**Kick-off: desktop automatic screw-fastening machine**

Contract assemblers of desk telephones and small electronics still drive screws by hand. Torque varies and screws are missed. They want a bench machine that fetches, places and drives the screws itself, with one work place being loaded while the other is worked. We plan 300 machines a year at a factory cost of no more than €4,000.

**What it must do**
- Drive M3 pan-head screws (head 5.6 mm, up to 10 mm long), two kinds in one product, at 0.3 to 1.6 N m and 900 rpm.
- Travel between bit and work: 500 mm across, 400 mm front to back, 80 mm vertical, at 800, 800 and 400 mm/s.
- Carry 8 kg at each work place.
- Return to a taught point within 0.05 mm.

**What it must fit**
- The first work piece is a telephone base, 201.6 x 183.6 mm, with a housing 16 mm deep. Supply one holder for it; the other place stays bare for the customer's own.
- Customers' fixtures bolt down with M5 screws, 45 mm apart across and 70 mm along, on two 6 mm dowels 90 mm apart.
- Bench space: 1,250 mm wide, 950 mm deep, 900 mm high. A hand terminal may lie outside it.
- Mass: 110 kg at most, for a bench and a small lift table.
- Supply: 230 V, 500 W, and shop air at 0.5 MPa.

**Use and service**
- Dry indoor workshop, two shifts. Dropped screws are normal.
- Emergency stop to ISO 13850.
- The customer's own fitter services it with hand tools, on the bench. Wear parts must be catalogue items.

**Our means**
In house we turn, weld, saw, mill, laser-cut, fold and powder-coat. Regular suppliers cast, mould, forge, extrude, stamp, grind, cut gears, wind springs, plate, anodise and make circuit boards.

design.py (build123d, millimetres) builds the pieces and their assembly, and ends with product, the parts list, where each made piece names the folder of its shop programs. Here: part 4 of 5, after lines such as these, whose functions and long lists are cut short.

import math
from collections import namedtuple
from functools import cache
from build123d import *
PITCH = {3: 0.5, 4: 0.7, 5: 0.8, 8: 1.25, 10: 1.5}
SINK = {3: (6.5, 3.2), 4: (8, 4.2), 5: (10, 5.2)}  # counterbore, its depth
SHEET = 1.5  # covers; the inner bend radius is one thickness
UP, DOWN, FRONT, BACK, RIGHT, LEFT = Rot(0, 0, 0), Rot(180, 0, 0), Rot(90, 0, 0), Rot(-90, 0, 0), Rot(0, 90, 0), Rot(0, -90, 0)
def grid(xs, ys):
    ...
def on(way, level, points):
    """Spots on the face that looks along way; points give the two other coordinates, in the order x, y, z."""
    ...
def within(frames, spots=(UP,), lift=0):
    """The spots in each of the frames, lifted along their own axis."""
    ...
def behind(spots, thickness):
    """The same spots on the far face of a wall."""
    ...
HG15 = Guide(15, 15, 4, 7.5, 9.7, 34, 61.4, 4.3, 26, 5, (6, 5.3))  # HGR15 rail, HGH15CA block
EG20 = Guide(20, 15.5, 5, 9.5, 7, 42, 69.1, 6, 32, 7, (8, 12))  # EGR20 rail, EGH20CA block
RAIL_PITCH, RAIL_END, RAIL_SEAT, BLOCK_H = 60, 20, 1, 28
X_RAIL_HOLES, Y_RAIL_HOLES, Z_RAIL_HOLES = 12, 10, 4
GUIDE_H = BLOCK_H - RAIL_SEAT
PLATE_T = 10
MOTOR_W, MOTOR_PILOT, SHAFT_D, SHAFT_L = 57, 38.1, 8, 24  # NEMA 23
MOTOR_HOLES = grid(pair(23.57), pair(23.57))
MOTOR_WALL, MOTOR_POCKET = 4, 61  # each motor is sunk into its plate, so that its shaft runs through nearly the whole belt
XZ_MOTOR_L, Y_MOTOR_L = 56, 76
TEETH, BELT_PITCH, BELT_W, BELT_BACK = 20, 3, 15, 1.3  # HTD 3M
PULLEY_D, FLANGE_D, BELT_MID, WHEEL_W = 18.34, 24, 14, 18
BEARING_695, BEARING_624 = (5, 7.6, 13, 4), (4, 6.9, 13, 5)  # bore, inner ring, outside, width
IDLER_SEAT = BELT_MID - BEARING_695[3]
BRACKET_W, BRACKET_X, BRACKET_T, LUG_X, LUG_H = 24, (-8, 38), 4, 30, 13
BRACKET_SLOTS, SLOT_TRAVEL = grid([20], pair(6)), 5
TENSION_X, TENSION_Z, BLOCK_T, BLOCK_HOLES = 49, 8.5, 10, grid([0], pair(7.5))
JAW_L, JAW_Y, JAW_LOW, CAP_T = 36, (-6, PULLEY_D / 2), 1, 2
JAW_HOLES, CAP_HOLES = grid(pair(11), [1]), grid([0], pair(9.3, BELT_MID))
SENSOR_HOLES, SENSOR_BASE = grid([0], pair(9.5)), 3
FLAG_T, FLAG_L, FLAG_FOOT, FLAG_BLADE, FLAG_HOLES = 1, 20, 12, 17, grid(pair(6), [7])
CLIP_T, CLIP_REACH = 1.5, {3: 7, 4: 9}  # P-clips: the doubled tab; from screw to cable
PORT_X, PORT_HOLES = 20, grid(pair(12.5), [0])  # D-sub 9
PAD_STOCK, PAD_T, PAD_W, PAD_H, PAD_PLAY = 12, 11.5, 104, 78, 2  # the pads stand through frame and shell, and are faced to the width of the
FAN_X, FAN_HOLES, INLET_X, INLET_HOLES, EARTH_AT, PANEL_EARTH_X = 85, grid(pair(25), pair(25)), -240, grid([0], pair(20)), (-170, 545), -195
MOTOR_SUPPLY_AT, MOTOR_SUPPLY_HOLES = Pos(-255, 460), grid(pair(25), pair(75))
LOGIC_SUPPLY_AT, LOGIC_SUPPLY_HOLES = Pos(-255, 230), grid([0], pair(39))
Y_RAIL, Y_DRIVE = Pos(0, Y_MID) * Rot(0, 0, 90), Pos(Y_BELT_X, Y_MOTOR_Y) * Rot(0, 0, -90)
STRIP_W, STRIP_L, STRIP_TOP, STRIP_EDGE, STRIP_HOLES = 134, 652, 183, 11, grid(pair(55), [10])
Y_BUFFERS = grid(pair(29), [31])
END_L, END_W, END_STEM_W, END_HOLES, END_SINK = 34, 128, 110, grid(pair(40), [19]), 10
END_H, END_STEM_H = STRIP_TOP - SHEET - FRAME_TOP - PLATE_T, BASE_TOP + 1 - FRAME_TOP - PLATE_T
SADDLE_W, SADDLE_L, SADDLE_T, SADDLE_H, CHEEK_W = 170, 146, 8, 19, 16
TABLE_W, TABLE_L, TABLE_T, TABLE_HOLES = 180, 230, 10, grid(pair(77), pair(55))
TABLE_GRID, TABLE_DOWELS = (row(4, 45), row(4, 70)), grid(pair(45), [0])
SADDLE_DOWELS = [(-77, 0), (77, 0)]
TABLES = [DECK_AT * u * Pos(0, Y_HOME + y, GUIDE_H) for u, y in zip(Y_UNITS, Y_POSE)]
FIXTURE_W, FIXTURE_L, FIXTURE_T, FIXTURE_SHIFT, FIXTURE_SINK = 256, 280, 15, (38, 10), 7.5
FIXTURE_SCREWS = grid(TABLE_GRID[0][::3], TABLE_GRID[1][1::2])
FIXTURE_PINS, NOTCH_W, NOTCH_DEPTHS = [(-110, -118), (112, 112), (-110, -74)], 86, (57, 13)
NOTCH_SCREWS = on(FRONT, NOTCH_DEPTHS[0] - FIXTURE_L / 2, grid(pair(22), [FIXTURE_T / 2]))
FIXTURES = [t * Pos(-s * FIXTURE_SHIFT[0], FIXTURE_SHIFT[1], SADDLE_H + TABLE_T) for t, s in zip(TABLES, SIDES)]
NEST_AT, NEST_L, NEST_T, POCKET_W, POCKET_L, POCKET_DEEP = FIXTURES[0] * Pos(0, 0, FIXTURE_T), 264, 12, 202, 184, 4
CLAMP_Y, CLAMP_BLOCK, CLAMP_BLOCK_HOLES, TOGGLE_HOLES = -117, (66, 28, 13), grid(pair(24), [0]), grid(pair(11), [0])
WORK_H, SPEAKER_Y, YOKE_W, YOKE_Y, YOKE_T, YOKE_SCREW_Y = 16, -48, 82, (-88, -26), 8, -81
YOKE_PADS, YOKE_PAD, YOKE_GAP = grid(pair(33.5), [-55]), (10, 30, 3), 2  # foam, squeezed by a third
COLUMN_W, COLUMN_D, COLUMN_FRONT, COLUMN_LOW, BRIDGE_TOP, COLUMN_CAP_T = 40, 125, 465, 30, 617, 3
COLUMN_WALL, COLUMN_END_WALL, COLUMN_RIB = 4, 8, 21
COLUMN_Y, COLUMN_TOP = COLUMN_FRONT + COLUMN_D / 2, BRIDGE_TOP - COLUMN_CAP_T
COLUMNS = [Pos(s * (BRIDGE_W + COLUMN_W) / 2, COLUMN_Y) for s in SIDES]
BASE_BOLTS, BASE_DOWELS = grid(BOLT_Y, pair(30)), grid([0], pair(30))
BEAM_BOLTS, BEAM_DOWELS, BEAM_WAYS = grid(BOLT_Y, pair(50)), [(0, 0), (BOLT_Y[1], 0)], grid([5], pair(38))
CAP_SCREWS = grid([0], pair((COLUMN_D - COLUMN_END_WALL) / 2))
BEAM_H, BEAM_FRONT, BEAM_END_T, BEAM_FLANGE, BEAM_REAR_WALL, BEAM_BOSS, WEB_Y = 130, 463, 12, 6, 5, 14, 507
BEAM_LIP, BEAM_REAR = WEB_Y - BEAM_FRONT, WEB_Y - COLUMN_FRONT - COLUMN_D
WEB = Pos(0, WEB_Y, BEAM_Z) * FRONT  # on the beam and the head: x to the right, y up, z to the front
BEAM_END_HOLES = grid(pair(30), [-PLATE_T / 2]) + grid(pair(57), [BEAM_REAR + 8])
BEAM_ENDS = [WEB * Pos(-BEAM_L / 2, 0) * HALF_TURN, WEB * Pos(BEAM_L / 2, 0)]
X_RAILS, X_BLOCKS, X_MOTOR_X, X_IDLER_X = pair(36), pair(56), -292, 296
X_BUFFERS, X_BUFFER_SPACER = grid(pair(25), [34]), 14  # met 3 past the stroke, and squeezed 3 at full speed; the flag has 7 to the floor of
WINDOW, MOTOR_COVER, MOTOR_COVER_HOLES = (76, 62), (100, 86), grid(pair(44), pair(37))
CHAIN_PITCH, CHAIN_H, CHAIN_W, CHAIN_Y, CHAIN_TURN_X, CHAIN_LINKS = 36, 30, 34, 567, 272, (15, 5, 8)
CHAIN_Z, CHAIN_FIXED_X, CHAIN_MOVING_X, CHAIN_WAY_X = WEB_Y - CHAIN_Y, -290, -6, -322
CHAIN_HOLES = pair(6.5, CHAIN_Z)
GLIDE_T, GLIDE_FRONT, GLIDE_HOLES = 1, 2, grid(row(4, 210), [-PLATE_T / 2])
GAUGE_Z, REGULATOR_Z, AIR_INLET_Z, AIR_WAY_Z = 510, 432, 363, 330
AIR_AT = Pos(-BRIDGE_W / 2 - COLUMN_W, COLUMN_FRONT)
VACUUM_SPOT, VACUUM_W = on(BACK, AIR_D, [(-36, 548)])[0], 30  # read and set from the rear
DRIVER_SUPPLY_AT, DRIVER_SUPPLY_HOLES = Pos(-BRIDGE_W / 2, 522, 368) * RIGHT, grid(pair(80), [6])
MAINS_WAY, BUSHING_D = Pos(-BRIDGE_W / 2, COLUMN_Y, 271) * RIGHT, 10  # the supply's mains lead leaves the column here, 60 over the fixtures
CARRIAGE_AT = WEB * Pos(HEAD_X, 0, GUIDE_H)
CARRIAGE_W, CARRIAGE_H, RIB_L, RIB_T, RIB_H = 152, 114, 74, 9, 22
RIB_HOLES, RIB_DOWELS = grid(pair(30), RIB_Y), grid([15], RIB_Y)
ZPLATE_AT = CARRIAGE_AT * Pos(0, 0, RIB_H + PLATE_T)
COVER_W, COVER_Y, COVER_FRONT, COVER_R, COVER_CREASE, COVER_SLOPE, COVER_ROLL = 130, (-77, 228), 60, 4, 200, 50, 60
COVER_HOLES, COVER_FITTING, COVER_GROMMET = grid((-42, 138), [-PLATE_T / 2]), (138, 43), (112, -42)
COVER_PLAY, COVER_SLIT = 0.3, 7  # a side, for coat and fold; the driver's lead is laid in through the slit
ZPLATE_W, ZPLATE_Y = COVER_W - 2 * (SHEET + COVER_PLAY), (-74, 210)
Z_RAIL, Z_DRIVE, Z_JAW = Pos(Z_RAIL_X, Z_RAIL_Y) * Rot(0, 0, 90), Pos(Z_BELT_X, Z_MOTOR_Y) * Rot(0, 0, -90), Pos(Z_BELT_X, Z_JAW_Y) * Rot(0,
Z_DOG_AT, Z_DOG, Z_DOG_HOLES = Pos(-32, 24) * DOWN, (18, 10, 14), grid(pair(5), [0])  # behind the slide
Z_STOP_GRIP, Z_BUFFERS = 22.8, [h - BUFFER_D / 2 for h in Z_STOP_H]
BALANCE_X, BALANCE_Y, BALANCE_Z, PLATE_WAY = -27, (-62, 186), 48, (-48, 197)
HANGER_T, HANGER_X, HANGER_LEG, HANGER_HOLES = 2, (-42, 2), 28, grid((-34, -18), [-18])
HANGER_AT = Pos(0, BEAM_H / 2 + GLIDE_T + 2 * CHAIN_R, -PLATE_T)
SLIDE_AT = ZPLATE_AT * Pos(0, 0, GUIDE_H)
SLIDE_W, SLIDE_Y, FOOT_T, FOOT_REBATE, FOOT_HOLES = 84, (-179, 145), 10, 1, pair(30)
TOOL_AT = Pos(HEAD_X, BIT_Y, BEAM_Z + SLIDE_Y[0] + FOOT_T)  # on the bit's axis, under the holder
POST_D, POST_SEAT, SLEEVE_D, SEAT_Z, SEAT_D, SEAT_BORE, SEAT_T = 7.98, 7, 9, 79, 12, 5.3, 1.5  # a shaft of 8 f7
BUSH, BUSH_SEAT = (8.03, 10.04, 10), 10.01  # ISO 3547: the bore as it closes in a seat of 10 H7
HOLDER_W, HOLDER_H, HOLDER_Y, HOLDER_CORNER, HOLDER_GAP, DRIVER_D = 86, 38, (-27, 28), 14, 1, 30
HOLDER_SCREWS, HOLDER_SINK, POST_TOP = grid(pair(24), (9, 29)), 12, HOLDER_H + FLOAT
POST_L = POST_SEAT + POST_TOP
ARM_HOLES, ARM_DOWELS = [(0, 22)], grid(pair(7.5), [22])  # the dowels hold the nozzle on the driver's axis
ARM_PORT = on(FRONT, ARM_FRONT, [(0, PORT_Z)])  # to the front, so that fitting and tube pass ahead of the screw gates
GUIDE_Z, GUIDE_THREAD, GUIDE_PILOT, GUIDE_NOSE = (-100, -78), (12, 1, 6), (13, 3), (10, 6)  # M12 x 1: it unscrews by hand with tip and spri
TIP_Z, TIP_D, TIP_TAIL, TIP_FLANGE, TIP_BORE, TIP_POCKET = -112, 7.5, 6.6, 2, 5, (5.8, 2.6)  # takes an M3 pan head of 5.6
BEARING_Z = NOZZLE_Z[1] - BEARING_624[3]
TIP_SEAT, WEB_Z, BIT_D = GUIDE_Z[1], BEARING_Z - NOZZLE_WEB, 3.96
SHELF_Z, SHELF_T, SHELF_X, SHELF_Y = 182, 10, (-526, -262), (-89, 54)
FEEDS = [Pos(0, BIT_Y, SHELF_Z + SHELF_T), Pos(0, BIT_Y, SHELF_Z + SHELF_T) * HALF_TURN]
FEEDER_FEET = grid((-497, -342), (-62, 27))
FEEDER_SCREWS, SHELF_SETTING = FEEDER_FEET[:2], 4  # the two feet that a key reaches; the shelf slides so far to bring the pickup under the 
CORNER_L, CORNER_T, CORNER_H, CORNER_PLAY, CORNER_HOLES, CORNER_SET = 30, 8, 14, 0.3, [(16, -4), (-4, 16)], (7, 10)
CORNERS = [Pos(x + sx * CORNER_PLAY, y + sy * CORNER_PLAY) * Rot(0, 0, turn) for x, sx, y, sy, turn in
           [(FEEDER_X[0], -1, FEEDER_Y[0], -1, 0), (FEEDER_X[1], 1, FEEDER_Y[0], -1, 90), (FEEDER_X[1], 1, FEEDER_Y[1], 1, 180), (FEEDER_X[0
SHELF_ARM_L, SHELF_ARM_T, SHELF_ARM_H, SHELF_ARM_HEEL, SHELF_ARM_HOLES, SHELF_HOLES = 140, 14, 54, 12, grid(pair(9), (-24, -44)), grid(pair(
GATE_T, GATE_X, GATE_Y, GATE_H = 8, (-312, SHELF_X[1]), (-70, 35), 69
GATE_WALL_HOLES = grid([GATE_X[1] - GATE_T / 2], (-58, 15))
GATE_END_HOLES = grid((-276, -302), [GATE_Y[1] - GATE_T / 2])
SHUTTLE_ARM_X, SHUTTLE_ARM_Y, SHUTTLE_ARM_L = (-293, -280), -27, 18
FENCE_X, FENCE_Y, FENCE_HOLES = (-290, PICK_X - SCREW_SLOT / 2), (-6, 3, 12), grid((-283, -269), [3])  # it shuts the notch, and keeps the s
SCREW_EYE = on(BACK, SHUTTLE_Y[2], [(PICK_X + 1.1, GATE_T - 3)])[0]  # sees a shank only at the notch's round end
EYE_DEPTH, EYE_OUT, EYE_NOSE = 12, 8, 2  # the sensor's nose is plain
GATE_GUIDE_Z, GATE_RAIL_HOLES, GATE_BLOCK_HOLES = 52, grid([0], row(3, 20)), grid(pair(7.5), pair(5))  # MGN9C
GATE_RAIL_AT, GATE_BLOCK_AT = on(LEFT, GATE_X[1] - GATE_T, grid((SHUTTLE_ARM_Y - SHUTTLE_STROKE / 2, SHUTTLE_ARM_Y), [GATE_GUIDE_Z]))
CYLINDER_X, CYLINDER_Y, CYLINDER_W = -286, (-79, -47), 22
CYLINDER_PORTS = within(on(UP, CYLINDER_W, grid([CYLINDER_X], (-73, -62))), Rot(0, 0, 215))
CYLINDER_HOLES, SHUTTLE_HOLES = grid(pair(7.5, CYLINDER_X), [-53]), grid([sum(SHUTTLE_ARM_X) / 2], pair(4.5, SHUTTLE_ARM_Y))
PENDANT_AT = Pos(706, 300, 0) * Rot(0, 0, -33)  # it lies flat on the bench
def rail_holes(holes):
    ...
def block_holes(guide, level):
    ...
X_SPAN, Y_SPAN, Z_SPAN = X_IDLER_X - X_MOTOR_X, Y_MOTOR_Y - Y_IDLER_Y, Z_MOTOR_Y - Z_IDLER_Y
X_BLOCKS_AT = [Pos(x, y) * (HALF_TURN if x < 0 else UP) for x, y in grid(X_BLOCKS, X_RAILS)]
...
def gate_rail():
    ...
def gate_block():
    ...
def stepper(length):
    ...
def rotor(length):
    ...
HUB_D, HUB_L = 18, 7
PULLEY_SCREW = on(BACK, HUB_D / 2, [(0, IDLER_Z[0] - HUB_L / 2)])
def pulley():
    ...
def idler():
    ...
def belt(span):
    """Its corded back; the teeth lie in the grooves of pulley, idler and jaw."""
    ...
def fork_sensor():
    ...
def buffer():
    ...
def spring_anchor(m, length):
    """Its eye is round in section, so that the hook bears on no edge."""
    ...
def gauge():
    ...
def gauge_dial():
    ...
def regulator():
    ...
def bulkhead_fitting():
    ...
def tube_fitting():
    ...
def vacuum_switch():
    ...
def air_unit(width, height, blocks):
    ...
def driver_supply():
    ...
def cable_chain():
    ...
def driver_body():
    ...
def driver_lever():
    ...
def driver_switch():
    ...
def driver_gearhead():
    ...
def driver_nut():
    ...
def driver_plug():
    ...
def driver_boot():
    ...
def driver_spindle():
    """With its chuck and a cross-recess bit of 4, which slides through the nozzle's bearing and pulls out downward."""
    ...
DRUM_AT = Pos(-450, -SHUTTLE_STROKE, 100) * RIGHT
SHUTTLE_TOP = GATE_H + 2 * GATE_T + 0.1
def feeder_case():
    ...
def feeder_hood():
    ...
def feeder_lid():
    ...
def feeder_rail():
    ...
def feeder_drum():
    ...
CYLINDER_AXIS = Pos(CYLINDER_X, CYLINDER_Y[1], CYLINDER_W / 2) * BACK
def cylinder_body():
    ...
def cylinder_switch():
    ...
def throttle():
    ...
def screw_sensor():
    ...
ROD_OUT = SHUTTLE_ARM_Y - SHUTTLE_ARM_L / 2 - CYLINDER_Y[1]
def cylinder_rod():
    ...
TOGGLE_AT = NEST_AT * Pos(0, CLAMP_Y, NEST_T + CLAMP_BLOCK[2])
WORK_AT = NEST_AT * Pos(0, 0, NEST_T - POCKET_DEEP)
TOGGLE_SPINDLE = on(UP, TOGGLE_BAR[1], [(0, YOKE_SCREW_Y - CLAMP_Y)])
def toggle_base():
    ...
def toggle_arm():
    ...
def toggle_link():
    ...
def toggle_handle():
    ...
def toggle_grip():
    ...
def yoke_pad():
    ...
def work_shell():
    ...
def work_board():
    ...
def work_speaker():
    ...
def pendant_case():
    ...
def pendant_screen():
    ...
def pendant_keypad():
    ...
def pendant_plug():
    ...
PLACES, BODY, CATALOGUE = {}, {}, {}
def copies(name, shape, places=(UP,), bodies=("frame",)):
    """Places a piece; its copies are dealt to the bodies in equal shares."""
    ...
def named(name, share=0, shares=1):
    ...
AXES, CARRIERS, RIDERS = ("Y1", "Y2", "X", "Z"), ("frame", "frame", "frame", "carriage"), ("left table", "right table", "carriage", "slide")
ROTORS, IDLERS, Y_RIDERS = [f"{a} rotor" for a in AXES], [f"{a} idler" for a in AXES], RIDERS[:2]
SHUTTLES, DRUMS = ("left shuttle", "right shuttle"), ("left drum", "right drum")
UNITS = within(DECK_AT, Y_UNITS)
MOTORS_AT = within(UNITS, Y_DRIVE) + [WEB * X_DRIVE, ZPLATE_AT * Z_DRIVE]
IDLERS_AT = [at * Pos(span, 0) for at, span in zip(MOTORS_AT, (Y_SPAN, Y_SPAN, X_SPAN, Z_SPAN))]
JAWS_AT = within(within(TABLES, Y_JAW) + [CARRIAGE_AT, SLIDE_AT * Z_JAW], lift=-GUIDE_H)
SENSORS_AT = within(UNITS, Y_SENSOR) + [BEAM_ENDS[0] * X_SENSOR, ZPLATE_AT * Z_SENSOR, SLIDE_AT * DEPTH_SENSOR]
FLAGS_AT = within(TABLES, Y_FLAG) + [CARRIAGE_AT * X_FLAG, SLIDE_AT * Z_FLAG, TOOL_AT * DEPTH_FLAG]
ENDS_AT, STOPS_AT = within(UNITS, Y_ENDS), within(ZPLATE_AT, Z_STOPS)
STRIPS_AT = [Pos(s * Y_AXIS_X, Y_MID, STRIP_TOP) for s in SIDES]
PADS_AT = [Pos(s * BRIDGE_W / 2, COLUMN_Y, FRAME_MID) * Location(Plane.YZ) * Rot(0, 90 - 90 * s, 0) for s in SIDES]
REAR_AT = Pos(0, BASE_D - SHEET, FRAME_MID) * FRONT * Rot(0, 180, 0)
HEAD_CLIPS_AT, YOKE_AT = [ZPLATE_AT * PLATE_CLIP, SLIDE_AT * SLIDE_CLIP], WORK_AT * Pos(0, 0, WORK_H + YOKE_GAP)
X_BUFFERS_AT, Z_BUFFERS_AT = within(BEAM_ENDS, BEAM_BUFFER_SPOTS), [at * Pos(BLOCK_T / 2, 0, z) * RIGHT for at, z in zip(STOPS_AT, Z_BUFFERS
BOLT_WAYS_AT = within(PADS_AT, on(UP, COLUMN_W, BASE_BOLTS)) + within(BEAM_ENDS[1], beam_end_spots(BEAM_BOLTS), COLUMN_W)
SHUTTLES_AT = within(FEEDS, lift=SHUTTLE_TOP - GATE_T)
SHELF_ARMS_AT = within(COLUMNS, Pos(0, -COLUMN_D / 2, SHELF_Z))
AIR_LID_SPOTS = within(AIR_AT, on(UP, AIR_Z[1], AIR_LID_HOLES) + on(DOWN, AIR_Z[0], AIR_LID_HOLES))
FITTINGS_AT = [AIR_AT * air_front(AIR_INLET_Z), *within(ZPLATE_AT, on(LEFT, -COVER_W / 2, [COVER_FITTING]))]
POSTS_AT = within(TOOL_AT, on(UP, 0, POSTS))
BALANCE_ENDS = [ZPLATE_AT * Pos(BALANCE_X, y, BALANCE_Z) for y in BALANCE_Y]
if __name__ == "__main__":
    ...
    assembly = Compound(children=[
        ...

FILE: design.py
        *copies("Inlet screw", button_screw(3, 10), within(REAR_AT * Pos(-INLET_X, 0), on(UP, SHEET + 3, INLET_HOLES))),  # Inlet screw
        *copies("Inlet nut", nut(3, 5.5, 2.4, "ISO4032 M3"), within(REAR_AT * Pos(-INLET_X, 0), on(DOWN, 0, INLET_HOLES))),  # Inlet nut
        *copies("Y motor", stepper(Y_MOTOR_L), within(MOTORS_AT[:2], lift=-MOTOR_WALL)),  # Y motor
        *copies("Y rotor", rotor(Y_MOTOR_L), within(MOTORS_AT[:2], lift=-MOTOR_WALL), ROTORS[:2]),  # Y rotor
        *copies("XZ motor", stepper(XZ_MOTOR_L), within(MOTORS_AT[2:], lift=-MOTOR_WALL), CARRIERS[2:]),  # XZ motor
        *copies("XZ rotor", rotor(XZ_MOTOR_L), within(MOTORS_AT[2:], lift=-MOTOR_WALL), ROTORS[2:]),  # XZ rotor
        *copies("Motor screw", button_screw(4, 10), within(MOTORS_AT, on(UP, 0, MOTOR_HOLES)), CARRIERS),  # Motor screw
        *copies("Pulley", pulley(), MOTORS_AT, ROTORS),  # Pulley
        *copies("Pulley screw", set_screw(4, 5), within(MOTORS_AT, PULLEY_SCREW, SHAFT_D / 2 - 0.5 + 5 - HUB_D / 2), ROTORS),  # Pulley screw
        *copies("Y belt", belt(Y_SPAN), MOTORS_AT[:2]),  # Y belt
        *copies("X belt", belt(X_SPAN), MOTORS_AT[2]),  # X belt
        *copies("Z belt", belt(Z_SPAN), MOTORS_AT[3], "carriage"),  # Z belt
        *copies("Idler bracket", make_idler_bracket(), IDLERS_AT, CARRIERS),  # Idler bracket
        *copies("Idler bracket screw", cap_screw(4, 12), within(IDLERS_AT, on(UP, BRACKET_T, BRACKET_SLOTS)), CARRIERS),  # Idler bracket screw
        *copies("Tension block", make_tension_block(), within(IDLERS_AT, Pos(TENSION_X, 0)), CARRIERS),  # Tension block
        *copies("Tension block screw", cap_screw(3, 20), within(within(IDLERS_AT, Pos(TENSION_X, 0)), on(UP, LUG_H, BLOCK_HOLES)), CARRIERS),  # Tension block screw
        *copies("Tension screw", hex_screw(4, 25), within(IDLERS_AT, on(RIGHT, TENSION_X + BLOCK_T / 2, [(0, TENSION_Z)])), CARRIERS),  # Tension screw
        *copies("Idler", idler(), IDLERS_AT, IDLERS),  # Idler
        *copies("Idler outer ring", outer_ring(BEARING_695, 695), within(IDLERS_AT, [Pos(0, 0, IDLER_SEAT), Pos(0, 0, BELT_MID)]), IDLERS),  # Idler outer ring
        *copies("Idler inner ring", inner_ring(BEARING_695, 695), within(IDLERS_AT, [Pos(0, 0, IDLER_SEAT), Pos(0, 0, BELT_MID)]), CARRIERS),  # Idler inner ring
        *copies("Idler pin", make_idler_pin(), IDLERS_AT, CARRIERS),  # Idler pin
        *copies("Belt jaw", make_belt_jaw(), JAWS_AT, RIDERS),  # Belt jaw
        *copies("Belt cap", make_belt_cap(), within(JAWS_AT, on(BACK, JAW_Y[1] + BELT_BACK, [(0, BELT_MID)])), RIDERS),  # Belt cap
        *copies("Belt cap screw", button_screw(3, 12), within(JAWS_AT, on(BACK, JAW_Y[1] + BELT_BACK + CAP_T, CAP_HOLES)), RIDERS),  # Belt cap screw
        *copies("Jaw screw", cap_screw(4, 16), within(JAWS_AT[:2], on(UP, GUIDE_H + SADDLE_T, JAW_HOLES)) + within(JAWS_AT[2:], on(UP, GUIDE_H + PLATE_T - SINK[4][1], JAW_HOLES)), RIDERS),  # Jaw screw
        *copies("Fork sensor", fork_sensor(), SENSORS_AT, (*CARRIERS, "slide")),  # Fork sensor
        *copies("Sensor screw", cap_screw(3, 10), within(SENSORS_AT, SENSOR_SPOTS, SENSOR_BASE), (*CARRIERS, "slide")),  # Sensor screw
        *copies("Flag", make_flag(), FLAGS_AT, (*RIDERS, "holder")),  # Flag
        *copies("Flag screw", button_screw(3, 6), within(FLAGS_AT, FLAG_SPOTS, FLAG_T), (*RIDERS, "holder")),  # Flag screw
        *copies("Buffer", buffer(), within(ENDS_AT, on(BACK, END_L, Y_BUFFERS)) + within(X_BUFFERS_AT, lift=X_BUFFER_SPACER) + Z_BUFFERS_AT, ("frame",) * 6 + ("carriage",)),  # Buffer
        *copies("Buffer spacer", spacer(X_BUFFER_SPACER, 9), X_BUFFERS_AT),  # Buffer spacer
        *copies("Y rail", rail(EG20, Y_RAIL_HOLES), within(UNITS, Y_RAIL)),  # Y rail
        *copies("Y rail screw", cap_screw(5, 14), within(within(UNITS, Y_RAIL), rail_holes(Y_RAIL_HOLES), EG20.grip)),  # Y rail screw
        *copies("Y block", guide_block(EG20), within(TABLES, Y_BLOCKS_AT, -GUIDE_H), Y_RIDERS),  # Y block
        *copies("Saddle", make_saddle(), TABLES, Y_RIDERS),  # Saddle
        *copies("Saddle screw", cap_screw(5, 14), within(within(TABLES, Y_BLOCKS_AT), block_holes(EG20, SADDLE_T)), Y_RIDERS),  # Saddle screw
        *copies("Saddle dowel", dowel(4, 16), within(TABLES, on(UP, SADDLE_H - 10, SADDLE_DOWELS)), Y_RIDERS),  # Saddle dowel
        *copies("Y end block", make_y_end_block(), ENDS_AT),  # Y end block

        *copies("End block screw", cap_screw(5, 40), within(ENDS_AT, on(UP, END_H - END_SINK, END_HOLES))),  # End block screw
        *copies("Y strip", make_y_strip(), STRIPS_AT),  # Y strip
        *copies("Strip screw", button_screw(4, 8), within(ENDS_AT, on(UP, END_H + SHEET, STRIP_HOLES))),  # Strip screw
        *copies("Table", make_table(), within(TABLES, lift=SADDLE_H), Y_RIDERS),  # Table
        *copies("Table screw", cap_screw(5, 16), within(TABLES, on(UP, SADDLE_H + TABLE_T - SINK[5][1], TABLE_HOLES)), Y_RIDERS),  # Table screw
        *copies("Table dowel", dowel(6, 16), within(TABLES, on(UP, SADDLE_H + 1, TABLE_DOWELS)), Y_RIDERS),  # Table dowel
        *copies("Left fixture", make_left_fixture(), FIXTURES[0], "left table"),  # Left fixture
        *copies("Right fixture", make_right_fixture(), FIXTURES[1], "right table"),  # Right fixture
        *copies("Fixture screw", cap_screw(5, 16), within(TABLES, on(UP, SADDLE_H + TABLE_T + FIXTURE_T - FIXTURE_SINK, FIXTURE_SCREWS)), Y_RIDERS),  # Fixture screw
        *copies("Fixture pin", locating_pin(), within(FIXTURES, on(UP, 0, FIXTURE_PINS)), Y_RIDERS),  # Fixture pin
        *copies("Notch screw", button_screw(3, 8), within(FIXTURES, NOTCH_SCREWS), Y_RIDERS),  # Notch screw
        *copies("Nest", make_nest(), NEST_AT, "left table"),  # Nest
        *copies("Nest bush", serrated_bush(), within(NEST_AT, on(UP, 0, FIXTURE_PINS[:2])), "left table"),  # Nest bush
        *copies("Clamp block", make_clamp_block(), NEST_AT * Pos(0, CLAMP_Y, NEST_T), "left table"),  # Clamp block
        *copies("Clamp block screw", cap_screw(5, 16), within(TOGGLE_AT, on(UP, -7, CLAMP_BLOCK_HOLES)), "left table"),  # Clamp block screw
        *copies("Toggle base", toggle_base(), TOGGLE_AT, "left table"),  # Toggle base
        *copies("Toggle screw", cap_screw(3, 10), within(TOGGLE_AT, on(UP, 2, TOGGLE_HOLES)), "left table"),  # Toggle screw
        *copies("Toggle arm", toggle_arm(), TOGGLE_AT, "clamp"),  # Toggle arm
        *copies("Toggle link", toggle_link(), TOGGLE_AT, "clamp link"),  # Toggle link
        *copies("Toggle handle", toggle_handle(), TOGGLE_AT, "clamp handle"),  # Toggle handle
        *copies("Toggle grip", toggle_grip(), TOGGLE_AT, "clamp handle"),  # Toggle grip
        *copies("Yoke", make_yoke(), YOKE_AT, "clamp"),  # Yoke
        *copies("Yoke pad", yoke_pad(), within(YOKE_AT, on(UP, 0, YOKE_PADS)), "clamp"),  # Yoke pad
        *copies("Yoke screw", button_screw(4, 12), within(TOGGLE_AT, TOGGLE_SPINDLE), "clamp"),  # Yoke screw
        *copies("Work shell", work_shell(), WORK_AT, "left table"),  # Work shell
        *copies("Work board", work_board(), WORK_AT, "left table"),  # Work board
        *copies("Work speaker", work_speaker(), WORK_AT * Pos(0, SPEAKER_Y, WORK_H), "left table"),  # Work speaker
        *copies("Left column", make_left_column(), COLUMNS[0]),  # Left column
        *copies("Right column", make_right_column(), COLUMNS[1]),  # Right column
        *copies("Pad dowel", dowel(6, 16), within(PADS_AT, on(UP, -PAD_T, BASE_DOWELS))),  # Pad dowel
        *copies("Column bolt", cap_screw(8, 16), within(PADS_AT, on(UP, COLUMN_WALL, BASE_BOLTS))),  # Column bolt
        *copies("Hole plug", hole_plug(), BOLT_WAYS_AT),  # Hole plug
        *copies("Mains bushing", grommet(BUSHING_D + 0.2, 5, COLUMN_WALL), MAINS_WAY),  # Mains bushing
        *copies("Column cap", make_column_cap(), within(COLUMNS, lift=COLUMN_TOP)),  # Column cap
        *copies("Column cap screw", sunk_screw(3, 10), within(COLUMNS, on(UP, BRIDGE_TOP, CAP_SCREWS))),  # Column cap screw
        *copies("Beam", make_beam(), WEB),  # Beam
        *copies("Beam end", make_beam_end(), BEAM_ENDS),  # Beam end
        *copies("Beam end screw", cap_screw(5, 20), within(BEAM_ENDS, on(RIGHT, BEAM_END_T - SINK[5][1], BEAM_END_HOLES))),  # Beam end screw
        *copies("Beam dowel", dowel(6, 16), within(BEAM_ENDS, beam_end_spots(BEAM_DOWELS), -BEAM_END_T)),  # Beam dowel
        *copies("Beam bolt", cap_screw(8, 16), within(BEAM_ENDS, beam_end_spots(BEAM_BOLTS), COLUMN_WALL)),  # Beam bolt
        *copies("Beam cover", make_beam_cover(), WEB * Pos(0, 0, BEAM_LIP)),  # Beam cover
        *copies("Beam cover screw", button_screw(4, 8), within(BEAM_ENDS, BEAM_COVER_SPOTS, SHEET)),  # Beam cover screw
        *copies("Motor cover", make_motor_cover(), MOTORS_AT[2] * Pos(0, 0, BEAM_REAR) * DOWN),  # Motor cover
        *copies("Motor cover screw", button_screw(3, 6), within(MOTORS_AT[2], on(DOWN, BEAM_REAR - SHEET, MOTOR_COVER_HOLES))),  # Motor cover screw
        *copies("Glide plate", make_glide_plate(), WEB * Pos(0, BEAM_H / 2) * FRONT),  # Glide plate
        *copies("Glide screw", button_screw(4, 8), within(WEB, on(BACK, BEAM_H / 2 + GLIDE_T, GLIDE_HOLES))),  # Glide screw
        *copies("X rail", rail(HG15, X_RAIL_HOLES), within(WEB, on(UP, 0, grid([0], X_RAILS)))),  # X rail
        *copies("Z rail", rail(HG15, Z_RAIL_HOLES), ZPLATE_AT * Z_RAIL, "carriage"),  # Z rail
        *copies("X rail screw", cap_screw(4, 16), within(within(WEB, on(UP, 0, grid([0], X_RAILS))), rail_holes(X_RAIL_HOLES), HG15.grip)),  # X rail screw
        *copies("Z rail screw", cap_screw(4, 16), within(ZPLATE_AT * Z_RAIL, rail_holes(Z_RAIL_HOLES), HG15.grip), "carriage"),  # Z rail screw
        *copies("XZ block", guide_block(HG15), within(CARRIAGE_AT, X_BLOCKS_AT, -GUIDE_H) + within(ZPLATE_AT, Z_BLOCKS_AT), ("carriage", "carriage", "slide")),  # XZ block
        *copies("Block screw", cap_screw(4, 10), within(within(CARRIAGE_AT, X_BLOCKS_AT) + within(SLIDE_AT, Z_BLOCKS_AT), block_holes(HG15, PLATE_T - SINK[4][1])), ("carriage", "carriage", "slide")),  # Block screw
        *copies("X carriage", make_x_carriage(), CARRIAGE_AT, "carriage"),  # X carriage
        *copies("Rib dowel", dowel(4, 16), within(CARRIAGE_AT, on(UP, RIB_H - 9, RIB_DOWELS)), "carriage"),  # Rib dowel
        *copies("Z plate", make_z_plate(), ZPLATE_AT, "carriage"),  # Z plate
        *copies("Z plate screw", cap_screw(4, 16), within(ZPLATE_AT, on(UP, -SINK[4][1], RIB_HOLES)), "carriage"),  # Z plate screw
        *copies("Z stop", make_z_stop(), STOPS_AT[0], "carriage"),  # Z stop
        *copies("Z top stop", make_z_top_stop(), STOPS_AT[1], "carriage"),  # Z top stop
        *copies("Z stop screw", cap_screw(3, 30), within(STOPS_AT, on(UP, Z_STOP_GRIP, BLOCK_HOLES)), "carriage"),  # Z stop screw
        *copies("Upper anchor", spring_anchor(5, BALANCE_Z), ZPLATE_AT * Pos(BALANCE_X, BALANCE_Y[1]), "carriage"),  # Upper anchor
        *copies("Lower anchor", spring_anchor(4, BALANCE_Z - GUIDE_H - PLATE_T), SLIDE_AT * Pos(BALANCE_X, BALANCE_Y[0], PLATE_T), "slide"),  # Lower anchor
        *copies("Balance spring", make_balance_spring(), BALANCE_ENDS[0] * BACK * Pos(0, 0, HOOK_SEAT), "carriage"),  # Balance spring
        *copies("Z guard", make_z_guard(), ZPLATE_AT * Pos(0, ZPLATE_Y[0]) * FRONT, "carriage"),  # Z guard
        *copies("Z guard screw", button_screw(3, 6), within(ZPLATE_AT, GUARD_SPOTS, SHEET), "carriage"),  # Z guard screw
        *copies("Head clip", p_clip(2.5, 3), HEAD_CLIPS_AT, ("carriage", "slide")),  # Head clip
        *copies("Head clip screw", button_screw(3, 6), within(HEAD_CLIPS_AT, lift=CLIP_T), ("carriage", "slide")),  # Head clip screw
        *copies("Chain hanger", make_chain_hanger(), ZPLATE_AT * HANGER_AT, "carriage"),  # Chain hanger
        *copies("Hanger screw", cap_screw(4, 10), within(ZPLATE_AT * HANGER_AT, HANGER_SPOTS, HANGER_T), "carriage"),  # Hanger screw
        *copies("Hanger nut", clinch_nut(4), behind(within(ZPLATE_AT * HANGER_AT, HANGER_CHAIN_SPOTS), HANGER_T), "carriage"),  # Hanger nut
        *copies("Cable chain", cable_chain(), Pos(0, CHAIN_Y, BRIDGE_TOP + GLIDE_T + CHAIN_H / 2) * FRONT),  # Cable chain
        *copies("Chain screw", button_screw(4, 10), within(WEB, on(BACK, BEAM_H / 2 + GLIDE_T + 3, grid([CHAIN_FIXED_X], CHAIN_HOLES))) + within(ZPLATE_AT * HANGER_AT, HANGER_CHAIN_SPOTS, 3), ("frame", "carriage")),  # Chain screw
        *copies("Z cover", make_z_cover(), ZPLATE_AT, "carriage"),  # Z cover
        *copies("Z cover top", make_z_cover_top(), ZPLATE_AT, "carriage"),  # Z cover top
        *copies("Z cover screw", button_screw(3, 8), within(ZPLATE_AT, COVER_SPOTS, COVER_PLAY + SHEET), "carriage"),  # Z cover screw
        *copies("Cover grommet", grommet(12, 8), within(ZPLATE_AT, on(LEFT, -COVER_W / 2, [COVER_GROMMET])), "carriage"),  # Cover grommet
        *copies("Bulkhead fitting", bulkhead_fitting(), FITTINGS_AT, ("frame", "carriage")),  # Bulkhead fitting
        *copies("Fitting nut", nut(14, 17, 4), behind(FITTINGS_AT, SHEET), ("frame", "carriage")),  # Fitting nut
        *copies("Z slide", make_z_slide(), SLIDE_AT, "slide"),  # Z slide
        *copies("Z dog", make_z_dog(), SLIDE_AT * Z_DOG_AT, "slide"),  # Z dog
        *copies("Z dog screw", cap_screw(3, 20), within(SLIDE_AT * Z_DOG_AT, on(UP, Z_DOG[2], Z_DOG_HOLES)), "slide"),  # Z dog screw
        *copies("Foot", make_foot(), TOOL_AT, "slide"),  # Foot
        *copies("Foot screw", cap_screw(4, 20), within(SLIDE_AT, SLIDE_FOOT_SPOTS), "slide"),  # Foot screw
        *copies("Post", post(), within(POSTS_AT, lift=POST_TOP), "slide"),  # Post
        *copies("Post screw with thread lock", button_screw(5, 10), behind(POSTS_AT, FOOT_T), "slide"),  # Post screw with thread lock
        *copies("Float spring", make_float_spring(), within(POSTS_AT, lift=HOLDER_H), "slide"),  # Float spring
        *copies("Spring seat", make_spring_seat(), POSTS_AT, "slide"),  # Spring seat
        *copies("Post screw", cap_screw(5, 40), within(POSTS_AT, lift=SEAT_Z + SEAT_T), "slide"),  # Post screw
        *copies("Holder", make_holder(), TOOL_AT, "holder"),  # Holder
        *copies("Bush", ring(BUSH[0], BUSH[1], (0, BUSH[2])), within(POSTS_AT, lift=HOLDER_H - BUSH[2]) + POSTS_AT, "holder"),  # Bush
        *copies("Holder cap", make_holder_cap(), TOOL_AT, "holder"),  # Holder cap
        *copies("Holder screw", cap_screw(4, 25), within(TOOL_AT, on(BACK, HOLDER_Y[1] - HOLDER_SINK, HOLDER_SCREWS)), "holder"),  # Holder screw
        *copies("Nozzle arm", make_nozzle_arm(), TOOL_AT, "holder"),  # Nozzle arm
        *copies("Nozzle arm screw", cap_screw(4, 40), within(TOOL_AT, on(UP, HOLDER_H - 8, ARM_HOLES)), "holder"),  # Nozzle arm screw
        *copies("Nozzle arm dowel", dowel(3, 12), within(TOOL_AT, on(UP, -6, ARM_DOWELS)), "holder"),  # Nozzle arm dowel
        *copies("Nozzle body", make_nozzle_body(), TOOL_AT, "holder"),  # Nozzle body
        *copies("Nozzle guide", make_nozzle_guide(), TOOL_AT, "holder"),  # Nozzle guide
        *copies("Nozzle tip", make_nozzle_tip(), TOOL_AT, "tip"),  # Nozzle tip
        *copies("Nozzle spring", make_nozzle_spring(), TOOL_AT * Pos(0, 0, TIP_SEAT + TIP_FLANGE), "holder"),  # Nozzle spring
        *copies("Bit outer ring", ring(*BEARING_624[1:3], (0, BEARING_624[3])), TOOL_AT * Pos(0, 0, BEARING_Z), "holder"),  # Bit outer ring
        *copies("Bit inner ring", ring(*BEARING_624[:2], (0, BEARING_624[3])), TOOL_AT * Pos(0, 0, BEARING_Z), "holder"),  # Bit inner ring
        *copies("Tube fitting", tube_fitting(), within(TOOL_AT, ARM_PORT), "holder"),  # Tube fitting
        *copies("Driver body", driver_body(), TOOL_AT, "holder"),  # Driver body
        *copies("Driver gearhead", driver_gearhead(), TOOL_AT, "holder"),  # Driver gearhead
        *copies("Driver torque ring", driver_nut(), TOOL_AT, "holder"),  # Driver torque ring
        *copies("Driver lever", driver_lever(), TOOL_AT, "holder"),  # Driver lever
        *copies("Driver switch", driver_switch(), TOOL_AT, "holder"),  # Driver switch
        *copies("Driver plug", driver_plug(), TOOL_AT, "holder"),  # Driver plug
        *copies("Driver boot", driver_boot(), TOOL_AT, "holder"),  # Driver boot
        *copies("Driver spindle", driver_spindle(), TOOL_AT, "spindle"),  # Driver spindle
        *copies("Driver supply", driver_supply(), DRIVER_SUPPLY_AT),  # Driver supply
        *copies("Driver supply screw", button_screw(4, 8), within(DRIVER_SUPPLY_AT, on(UP, 3, DRIVER_SUPPLY_HOLES))),  # Driver supply screw
        *copies("Air box", make_air_box(), AIR_AT),  # Air box
        *copies("Air box screw", button_screw(4, 8), within(AIR_AT, AIR_BOX_SPOTS, SHEET)),  # Air box screw
        *copies("Air box nut", clinch_nut(3), behind(AIR_LID_SPOTS, 2 * SHEET)),  # Air box nut
        *copies("Air box lid", make_air_box_lid(), AIR_AT),  # Air box lid
        *copies("Air lid screw", button_screw(3, 6), AIR_LID_SPOTS),  # Air lid screw
        *copies("Gauge", gauge(), AIR_AT * air_front(GAUGE_Z)),  # Gauge
        *copies("Gauge dial", gauge_dial(), AIR_AT * air_front(GAUGE_Z)),  # Gauge dial
        *copies("Gauge nut", ring(42, 50, (0, 6)), behind([AIR_AT * air_front(GAUGE_Z)], SHEET)),  # Gauge nut
        *copies("Regulator", regulator(), AIR_AT * air_front(REGULATOR_Z)),  # Regulator
        *copies("Regulator nut", ring(33, 44, (0, 8)), AIR_AT * air_front(REGULATOR_Z)),  # Regulator nut
        *copies("Ejector", air_unit(38, 34, 1), AIR_AT * AIR_UNITS_AT[0]),  # Ejector
        *copies("Valve block", air_unit(10, 52, 4), AIR_AT * AIR_UNITS_AT[1]),  # Valve block
        *copies("Vacuum switch", vacuum_switch(), AIR_AT * VACUUM_SPOT),  # Vacuum switch
        *copies("Tube grommet", grommet(BUSHING_D, 6.2), within(AIR_AT, AIR_TUBE_WAY)),  # Tube grommet
        *copies("Air unit screw", cap_screw(4, 10), within(AIR_AT, AIR_UNIT_SPOTS, 4)),  # Air unit screw
        *copies("Shelf arm", make_shelf_arm(), SHELF_ARMS_AT),  # Shelf arm
        *copies("Shelf arm screw", cap_screw(5, 20), within(SHELF_ARMS_AT, on(FRONT, -SHELF_ARM_HEEL, SHELF_ARM_HOLES))),  # Shelf arm screw
        *copies("Shelf", make_shelf(), FEEDS),  # Shelf
        *copies("Shelf washer", ring(5.3, 10, (0, 1), "ISO7089 M5"), behind(within(FEEDS, SHELF_SPOTS), SHELF_T + SHELF_ARM_T)),  # Shelf washer
        *copies("Shelf screw", cap_screw(5, 25), behind(within(FEEDS, SHELF_SPOTS), SHELF_T + SHELF_ARM_T + 1)),  # Shelf screw
        *copies("Corner stop", make_corner_stop(), within(FEEDS, CORNERS)),  # Corner stop
        *copies("Corner screw", cap_screw(3, 16), within(within(FEEDS, CORNERS), on(UP, CORNER_H - SINK[3][1], CORNER_HOLES))),  # Corner screw
        *copies("Feeder case", feeder_case(), FEEDS),  # Feeder case
        *copies("Feeder hood", feeder_hood(), FEEDS),  # Feeder hood
        *copies("Feeder lid", feeder_lid(), FEEDS),  # Feeder lid
        *copies("Feeder rail", feeder_rail(), FEEDS),  # Feeder rail
        *copies("Feeder drum", feeder_drum(), within(FEEDS, DRUM_AT), DRUMS),  # Feeder drum
        *copies("Feeder screw", cap_screw(4, 20), within(FEEDS, on(DOWN, -SHELF_T, FEEDER_SCREWS))),  # Feeder screw
        *copies("Gate wall", make_gate_wall(), FEEDS),  # Gate wall
        *copies("Gate end", make_gate_end(), FEEDS),  # Gate end
        *copies("Gate foot screw", button_screw(3, 16), within(FEEDS, on(DOWN, -SHELF_T, GATE_FOOT_HOLES))),  # Gate foot screw
        *copies("Gate top", make_gate_top(), within(FEEDS, lift=GATE_H)),  # Gate top
        *copies("Gate top screw", cap_screw(3, 12), within(FEEDS, on(UP, GATE_H + GATE_T - SINK[3][1], GATE_WALL_HOLES + GATE_END_HOLES))),  # Gate top screw
        *copies("Fence", make_fence(), within(FEEDS, lift=GATE_H + GATE_T)),  # Fence
        *copies("Fence screw", cap_screw(3, 12), within(FEEDS, on(UP, GATE_H + 2 * GATE_T - SINK[3][1], FENCE_HOLES))),  # Fence screw
        *copies("Gate rail", gate_rail(), within(FEEDS, GATE_RAIL_AT)),  # Gate rail
        *copies("Gate rail screw", cap_screw(3, 10), within(within(FEEDS, GATE_RAIL_AT), on(UP, GATE_RAIL_GRIP, GATE_RAIL_HOLES))),  # Gate rail screw
        *copies("Gate block", gate_block(), within(FEEDS, GATE_BLOCK_AT), SHUTTLES),  # Gate block
        *copies("Gate block screw", cap_screw(3, 16), within(FEEDS, SHUTTLE_ARM_SPOTS), SHUTTLES),  # Gate block screw
        *copies("Cylinder", cylinder_body(), FEEDS),  # Cylinder
        *copies("Cylinder rod", cylinder_rod(), within(FEEDS, CYLINDER_AXIS), SHUTTLES),  # Cylinder rod
        *copies("Cylinder switch", cylinder_switch(), FEEDS),  # Cylinder switch
        *copies("Throttle", throttle(), within(FEEDS, CYLINDER_PORTS)),  # Throttle
        *copies("Cylinder screw", cap_screw(3, 30), within(FEEDS, on(UP, CYLINDER_W, CYLINDER_HOLES))),  # Cylinder screw
        *copies("Shuttle arm", make_shuttle_arm(), FEEDS, SHUTTLES),  # Shuttle arm
        *copies("Rod screw", cap_screw(3, 25), within(FEEDS, CYLINDER_AXIS, ROD_OUT + SHUTTLE_ARM_L), SHUTTLES),  # Rod screw
        *copies("Shuttle", make_shuttle(), SHUTTLES_AT, SHUTTLES),  # Shuttle
        *copies("Screw sensor", screw_sensor(), within(SHUTTLES_AT, SCREW_EYE), SHUTTLES),  # Screw sensor
        *copies("Screw sensor nut", nut(3, 5.5, 2.4, "ISO4032 M3"), within(SHUTTLES_AT, SCREW_EYE), SHUTTLES),  # Screw sensor nut
        *copies("Shuttle screw", cap_screw(3, 12), within(FEEDS, on(UP, SHUTTLE_TOP - SINK[3][1], SHUTTLE_HOLES)), SHUTTLES),  # Shuttle screw
        *copies("Pendant case", pendant_case(), PENDANT_AT),  # Pendant case
        *copies("Pendant screen", pendant_screen(), PENDANT_AT),  # Pendant screen
        *copies("Pendant keypad", pendant_keypad(), PENDANT_AT),  # Pendant keypad
        *copies("Pendant plug", pendant_plug(), PENDANT_AT),  # Pendant plug
    ])

    # ------------------------------------------------------------ pieces
    WHITE, ALU, STEEL, BLACK, ORANGE = "white paint", "aluminium", "zinc steel", "black plastic", "#c62f1c plastic"
    DC01, S235, AL6061, AL6063, STAINLESS, LAMINATE = "steel DC01", "mild steel S235", "aluminium 6061-T6", "aluminium 6063-T6", "stainless steel 303", "phenolic laminate"
    MADE = {
        (S235, "grey paint"): ["Side channel", "Cross channel", "Front bar", "Tray guide", "Column pad"],
        (DC01, WHITE): ["Shell", "Bulkhead", "Console", "Cheek", "Recess", "Rear panel", "Motor cover", "Z cover", "Z cover top", "Air box", "Air box lid"],
        ("structural steel S355", WHITE): ["Y strip", "Beam cover"],
        (DC01, STEEL): ["Tray", "Rear floor", "Flag", "Belt cap", "Chain hanger", "Glide plate", "Z guard"],
        (AL6063, ALU): ["Beam"],
        (AL6063, "#6a6a6c aluminium"): ["Left column", "Right column"],
        (AL6061, "#4a4a4c aluminium"): ["Column cap"],
        (AL6061, ALU): ["Deck", "Y end block", "Saddle", "Table", "Clamp block", "Beam end", "X carriage", "Z plate", "Z stop", "Z top stop", "Z dog", "Z slide", "Foot", "Holder", "Holder cap", "Nozzle arm", "Idler bracket",
                        "Tension block", "Belt jaw", "Shelf", "Shelf arm", "Corner stop", "Gate wall", "Gate end", "Gate top", "Fence", "Shuttle arm", "Shuttle"],
        (STAINLESS, "stainless steel"): ["Idler pin", "Spring seat", "Nozzle body", "Nozzle tip"],
        ("phosphor bronze", "bronze"): ["Nozzle guide"],
        (LAMINATE, ORANGE): ["Left fixture", "Right fixture", "Nest", "Yoke"],
        ("spring steel", "blackened steel"): ["Float spring"],
        ("spring steel", "steel"): ["Balance spring"],
        ("stainless steel 304", "stainless steel"): ["Nozzle spring"],
        ("FR4", "green plastic"): ["Controller board"],
    }

    def thread(d, spots, depth, male=False, pitch=None):
        return [{"male": male, "d": d, "pitch": pitch or PITCH[d], "from": tuple(s.position), "to": tuple((s * Pos(0, 0, -depth)).position)} for s in spots]

    def bought(name, finish, grams=None, threads=None, **more):
        return {"bought": name, "finish": finish, **({"grams": grams} if grams else {}), **({"threads": threads} if threads else {}), **more}

    def panel_nut(d, pitch, height, finish=STEEL):
        return bought(f"panel nut M{d}x{pitch}", finish, threads=thread(d, [DOWN], height, pitch=pitch))

    Y_STEPPER, XZ_STEPPER = "stepper motor NEMA 23, 76 long, 1.9 N m, 3 A, 48 V", "stepper motor NEMA 23, 56 long, 1.26 N m, 2.8 A, 48 V"
    GUIDE_20, GUIDE_15, GUIDE_9 = "linear guide EGH20CA on rail EGR20", "linear guide HGH15CA on rail HGR15", "linear guide MGN9C on rail MGNR9"
    DRIVER, FEEDER = "electric screwdriver with brushless motor 30 V 48 W, 0.3 to 1.6 N m, 900 rpm, with clutch and bit", "drum screw feeder for M3, 24 V 8 W, with gear motor"
    BUTTON, STOP, PENDANT = "square push button 16 mm, two poles, 24 V", "emergency stop button 22 mm, 2 NC, 24 V", "teach pendant 24 V 3 W, RS232, with plug"
    CYLINDER, TOGGLE, WORK, GAUGE = "compact air cylinder, bore 12, stroke 10, with reed switch", "mini toggle clamp, locks past centre", "telephone base, the workpiece", "panel pressure gauge 1 MPa"
    STUD_M4 = thread(4, [UP], 8, True)
    BOUGHT = {
        "Weld nut": bought("weld nut DIN 929 M10", "steel", threads=thread(10, [DOWN], 8), material=S235),
        **{name: bought("weld nut DIN 929 M4", "steel", threads=thread(4, [DOWN], 3.5), material=S235) for name in ("Side nut", "Clip nut", "Cross nut", "Rear nut")},
        "Deck nut": bought("weld nut DIN 929 M5", "steel", threads=thread(5, [DOWN], 4), material=S235),
        "Lead clip": bought("cable clamp, P-clip for cable 5", BLACK, material="PA6"),
        "Head clip": bought("cable clamp, P-clip for cable 2.5", BLACK, material="PA6"),
        "Shell spacer": bought("hexagon spacer 8 x 20 with stud M4", STEEL, threads=STUD_M4, material="free-cutting steel 11SMnPb30"),
        "Buffer spacer": bought("hexagon spacer 8 x 14 with stud and thread M4", STEEL, threads=STUD_M4 + thread(4, [Pos(0, 0, X_BUFFER_SPACER)], 9), material="free-cutting steel 11SMnPb30"),
        "Hole plug": bought("snap-in hole plug 15", "#6a6a6c plastic", material="PA6"),
        "Machine foot": bought("machine foot 40 with stud M10", "black rubber", 45, thread(10, [UP], 18, True)),
        "Earth washer": bought("toothed lock washer DIN 6798 M4", STEEL, material="spring steel"),
        "Earth lug": bought("earth ring terminal M4", "brass", material="brass C260"),
        "Gland nut": panel_nut(12, 1.5, 5, BLACK),
        "Motor supply": bought("enclosed power supply 230 V to 48 V 7.3 A, 350 W", ALU, 760, thread(4, on(DOWN, 0, MOTOR_SUPPLY_HOLES), 6)),
        "Logic supply": bought("enclosed power supply 230 V to 24 V 4.5 A, 100 W", ALU, 340, thread(3, on(DOWN, 0, LOGIC_SUPPLY_HOLES), 6)),
        "Stepper drive": bought("stepper drive DM542, 20 to 50 V, 4.2 A", BLACK, 230),
        "DIN rail": bought("top hat rail 35 x 7.5, 180 long", STEEL, material=DC01),
        "Safety relay": bought("safety relay 24 V, two channels, monitored reset, for top hat rail", "yellow plastic", 170),
        "Contactor": bought("contactor 9 A, three poles and a mirror contact, coil 24 V, for top hat rail", "grey plastic", 180),
        "Terminal block": bought("terminal block for top hat rail, 8 poles", "grey plastic", 70),
        "Shell grommet": bought("grommet 20", "black rubber", material="rubber"),
        "Harness grommet": bought("grommet 24 for a wall of 11.5", "black rubber", material="rubber"),
        "Cover grommet": bought("split grommet 12", "black rubber", material="rubber"),
        "Tube grommet": bought("grommet 10", "black rubber", material="rubber"),
        "Mains bushing": bought("strain relief grommet 10 for cable 5 and a wall of 4", "black rubber", material="rubber"),
        "Port": bought("D-sub 9 socket", "#27508f plastic", 6, thread(3, on(UP, -SHEET, PORT_HOLES), 4)),
        "Stop button": bought(STOP, "#a9a9ad plastic", 22, thread(22, [UP], 14, True, 1)),
        "Stop head": bought(STOP, "#c8102e plastic"),
        "Stop nut": panel_nut(22, 1, 5, BLACK),
        "Button guard": bought("guard frame for a 16 mm button", "#cfd2d6 plastic"),
        "Button": bought(BUTTON, "#c4c6ca plastic", 8, thread(16, [UP], 12, True, 1)),
        "Red cap": bought(BUTTON, "#d01e3c plastic"),
        "Green cap": bought(BUTTON, "#14805c plastic"),
        "Button nut": panel_nut(16, 1, 4, BLACK),
        "Lamp": bought("panel lamp 8 mm, 24 V 0.3 W", "#4a1820 plastic", 2, thread(8, [UP], 12, True, 0.75)),
        "Lamp nut": panel_nut(8, 0.75, 3),

        "Selector": bought("push-wheel code switch, two digits, snap-in", BLACK, 14),
        "Fan": bought("fan 60 x 25, 24 V 2 W", BLACK, 55, thread(4, on(DOWN, 0, FAN_HOLES), 25)),
        "Mains inlet": bought("mains inlet IEC C14 250 V 6 A with switch, fuse T4A and filter", BLACK, 90),
        "Y motor": bought(Y_STEPPER, "blackened steel", 720, thread(4, on(UP, 0, MOTOR_HOLES), 8)),
        "Y rotor": bought(Y_STEPPER, "steel", 330),
        "XZ motor": bought(XZ_STEPPER, "blackened steel", 500, thread(4, on(UP, 0, MOTOR_HOLES), 8)),
        "XZ rotor": bought(XZ_STEPPER, "steel", 200),
        "Pulley": bought("timing pulley HTD 3M, 20 teeth, 15 wide, bore 8", ALU, threads=thread(4, PULLEY_SCREW, 5), material=AL6061),
        "Idler": bought("toothed idler pulley HTD 3M, 20 teeth, 15 wide, bored 13 for two bearings", ALU, material=AL6061),
        **{f"{a} belt": bought(f"timing belt HTD 3M, 15 wide, steel cord, {round(2 * span + TEETH * BELT_PITCH)} long", "black rubber", material="TPU") for a, span in (("X", X_SPAN), ("Y", Y_SPAN), ("Z", Z_SPAN))},
        "Fork sensor": bought("slotted optical switch 24 V, slot 5", BLACK, 4),
        "Buffer": bought("polyurethane buffer 12 x 15, 90 Shore A, with stud M4", "black rubber", 3, STUD_M4),
        "Y rail": bought(GUIDE_20, "steel", 1200),
        "Y block": bought(GUIDE_20, "steel", 240, thread(5, block_holes(EG20, GUIDE_H), EG20.depth)),
        "X rail": bought(GUIDE_15, "steel", 1010),
        "Z rail": bought(GUIDE_15, "steel", 320),
        "XZ block": bought(GUIDE_15, "steel", 180, thread(4, block_holes(HG15, GUIDE_H), HG15.depth)),
        "Fixture pin": bought("locating pin 6 x 24 with grooved shank and taper nose", "steel", material="steel C45"),
        "Nest bush": bought("serrated drill bush for plastics, 6.1 x 10 x 12", "steel", material="steel C45"),
        "Yoke pad": bought("self-adhesive foam pad 10 x 30 x 3", "black rubber", material="foam"),
        "Toggle base": bought(TOGGLE, STEEL, material=DC01),
        "Toggle arm": bought(TOGGLE, STEEL, material=DC01),
        "Toggle link": bought(TOGGLE, STEEL, material=DC01),
        "Toggle handle": bought(TOGGLE, STEEL, material=DC01),
        "Toggle grip": bought(TOGGLE, "#c8102e plastic"),
        "Work shell": bought(WORK, BLACK, prop=True),
        "Work board": bought(WORK, "#14603c plastic", prop=True),
        "Work speaker": bought(WORK, STEEL, 45, prop=True),
        "Upper anchor": bought("spring anchor with eye M5 x 48", STEEL, threads=thread(5, [UP], 8, True), material="steel C45"),
        "Lower anchor": bought("spring anchor with eye M4 x 11", STEEL, threads=STUD_M4, material="steel C45"),
        "Cable chain": bought("cable chain 24 x 26, pitch 36, with end links", "#2b2d31 plastic", material="PA6-GF30"),
        "Bulkhead fitting": bought("bulkhead elbow, push fitting for tube 6", "nickel", 18, thread(14, [UP], 14, True, 1)),
        "Fitting nut": panel_nut(14, 1, 4),
        "Post": bought(f"hardened and ground shaft 8 f7 x {POST_L}, both ends tapped M5", "steel", threads=thread(5, POST_ENDS, 8), material="bearing steel 100Cr6"),
        "Bush": bought("wrapped plain bush ISO 3547 8 x 10 x 10", "bronze", material="phosphor bronze"),
        **{f"Bit {part} ring": bought("ball bearing 624-2RS, 4 x 13 x 5, with rubber seals", "steel", material="bearing steel 100Cr6") for part in ("outer", "inner")},
        "Tube fitting": bought("push fitting M5 for tube 6", BLACK, 3, thread(5, [UP], 4, True)),
        "Driver body": bought(DRIVER, "#3f8fcf plastic", 300),
        "Driver gearhead": bought(DRIVER, ALU, 150),
        "Driver torque ring": bought(DRIVER, BLACK, 25),
        "Driver lever": bought(DRIVER, BLACK),
        "Driver switch": bought(DRIVER, BLACK),
        "Driver plug": bought(DRIVER, "nickel", 10),
        "Driver boot": bought(DRIVER, BLACK),
        "Driver spindle": bought(DRIVER, "steel", 50),
        "Driver supply": bought("screwdriver power supply 230 V to 30 V, 60 W, with start and torque signals", "#c3c7cc plastic", 420),
        "Gauge": bought(GAUGE, "chrome", 60, thread(42, [UP], 20, True, 1.5)),
        "Gauge dial": bought(GAUGE, "white plastic"),
        "Gauge nut": panel_nut(42, 1.5, 6, BLACK),
        "Regulator": bought("air filter regulator, 0.05 to 0.85 MPa", BLACK, 180, thread(33, [Pos(0, 0, 10)], 10, True, 1.5)),
        "Regulator nut": panel_nut(33, 1.5, 8, BLACK),
        "Ejector": bought("vacuum ejector with filter, nozzle 1.0", "grey plastic", 50),
        "Valve block": bought("manifold with a supply and dump valve 3/2, normally closed, and three solenoid valves 5/2, 24 V 2.5 W", ALU, 170),
        "Vacuum switch": bought("vacuum switch 24 V, 0 to -100 kPa, with display, snap-in", "grey plastic", 35),
        "Feeder case": bought(FEEDER, "#ddd6c8 paint", 2100, thread(4, on(DOWN, 0, FEEDER_FEET), 12)),
        "Feeder hood": bought(FEEDER, "black paint", 300),
        "Feeder lid": bought(FEEDER, "#4b4647 plastic"),
        "Feeder rail": bought(FEEDER, "stainless steel", 50),
        "Feeder drum": bought(FEEDER, "stainless steel", 250),
        "Cylinder": bought(CYLINDER, ALU, 35, thread(5, CYLINDER_PORTS, 5)),
        "Cylinder switch": bought(CYLINDER, BLACK, 2),
        "Throttle": bought("one-way flow control elbow M5 for tube 4, meter-out", BLACK, 7, thread(5, [UP], 4, True)),
        "Screw sensor": bought("photoelectric sensor M3, diffuse, 24 V, with amplifier in its lead", "nickel", 1, thread(3, [Pos(0, 0, EYE_OUT)], EYE_OUT + EYE_DEPTH - EYE_NOSE, True)),
        "Gate rail": bought(GUIDE_9, "steel", 21),
        "Gate block": bought(GUIDE_9, "steel", 16, thread(3, on(UP, GATE_BLOCK_H, GATE_BLOCK_HOLES), 3.5)),
        "Cylinder rod": bought(CYLINDER, "steel", 6, thread(3, [Pos(0, 0, ROD_OUT)], 9)),
        "Pendant case": bought(PENDANT, "#59668a plastic", 420),
        "Pendant screen": bought(PENDANT, "#1c1f1f plastic"),
        "Pendant keypad": bought(PENDANT, "#b4cbe6 plastic"),
        "Pendant plug": bought(PENDANT, BLACK),
    }
    PIECES = {name: {"folder": name.lower().replace(" ", "_"), "material": material, "finish": finish} for (material, finish), names in MADE.items() for name in names}
    PIECES["Idler pin"]["threads"] = thread(4, [Pos(0, 0, PIN_ROOT - 1.5)], 6, True)
    PIECES["Idler bracket"]["threads"] = thread(4, [Pos(0, 0, PIN_ROOT - 1)], PIN_ROOT - 1 + RAIL_SEAT) + thread(4, on(RIGHT, BRACKET_X[1], [(0, TENSION_Z)]), BRACKET_X[1] - LUG_X)
    PIECES["Nozzle guide"]["threads"] = thread(GUIDE_THREAD[0], [Pos(0, 0, TIP_SEAT)], GUIDE_THREAD[2], True, GUIDE_THREAD[1])
    PIECES["Nozzle body"]["threads"] = thread(GUIDE_THREAD[0], [Pos(0, 0, TIP_SEAT + 2)], TIP_SEAT + 1.5 - PILOT_Z, pitch=GUIDE_THREAD[1])
    for name in ("Beam cover screw", "Strip screw", "Glide screw", "Z cover screw", "Shell screw", "Drawer screw", "Notch screw", "Air lid screw"):
        CATALOGUE[name]["finish"] = "stainless steel"

    # ------------------------------------------------------------ joins
    def each(first, second, how):
        """Joins each copy of one piece to the copy of the other whose share it is."""
        a, b = named(first), named(second)
        return [[copy, b[k * len(b) // len(a)], how] for k, copy in enumerate(a)]
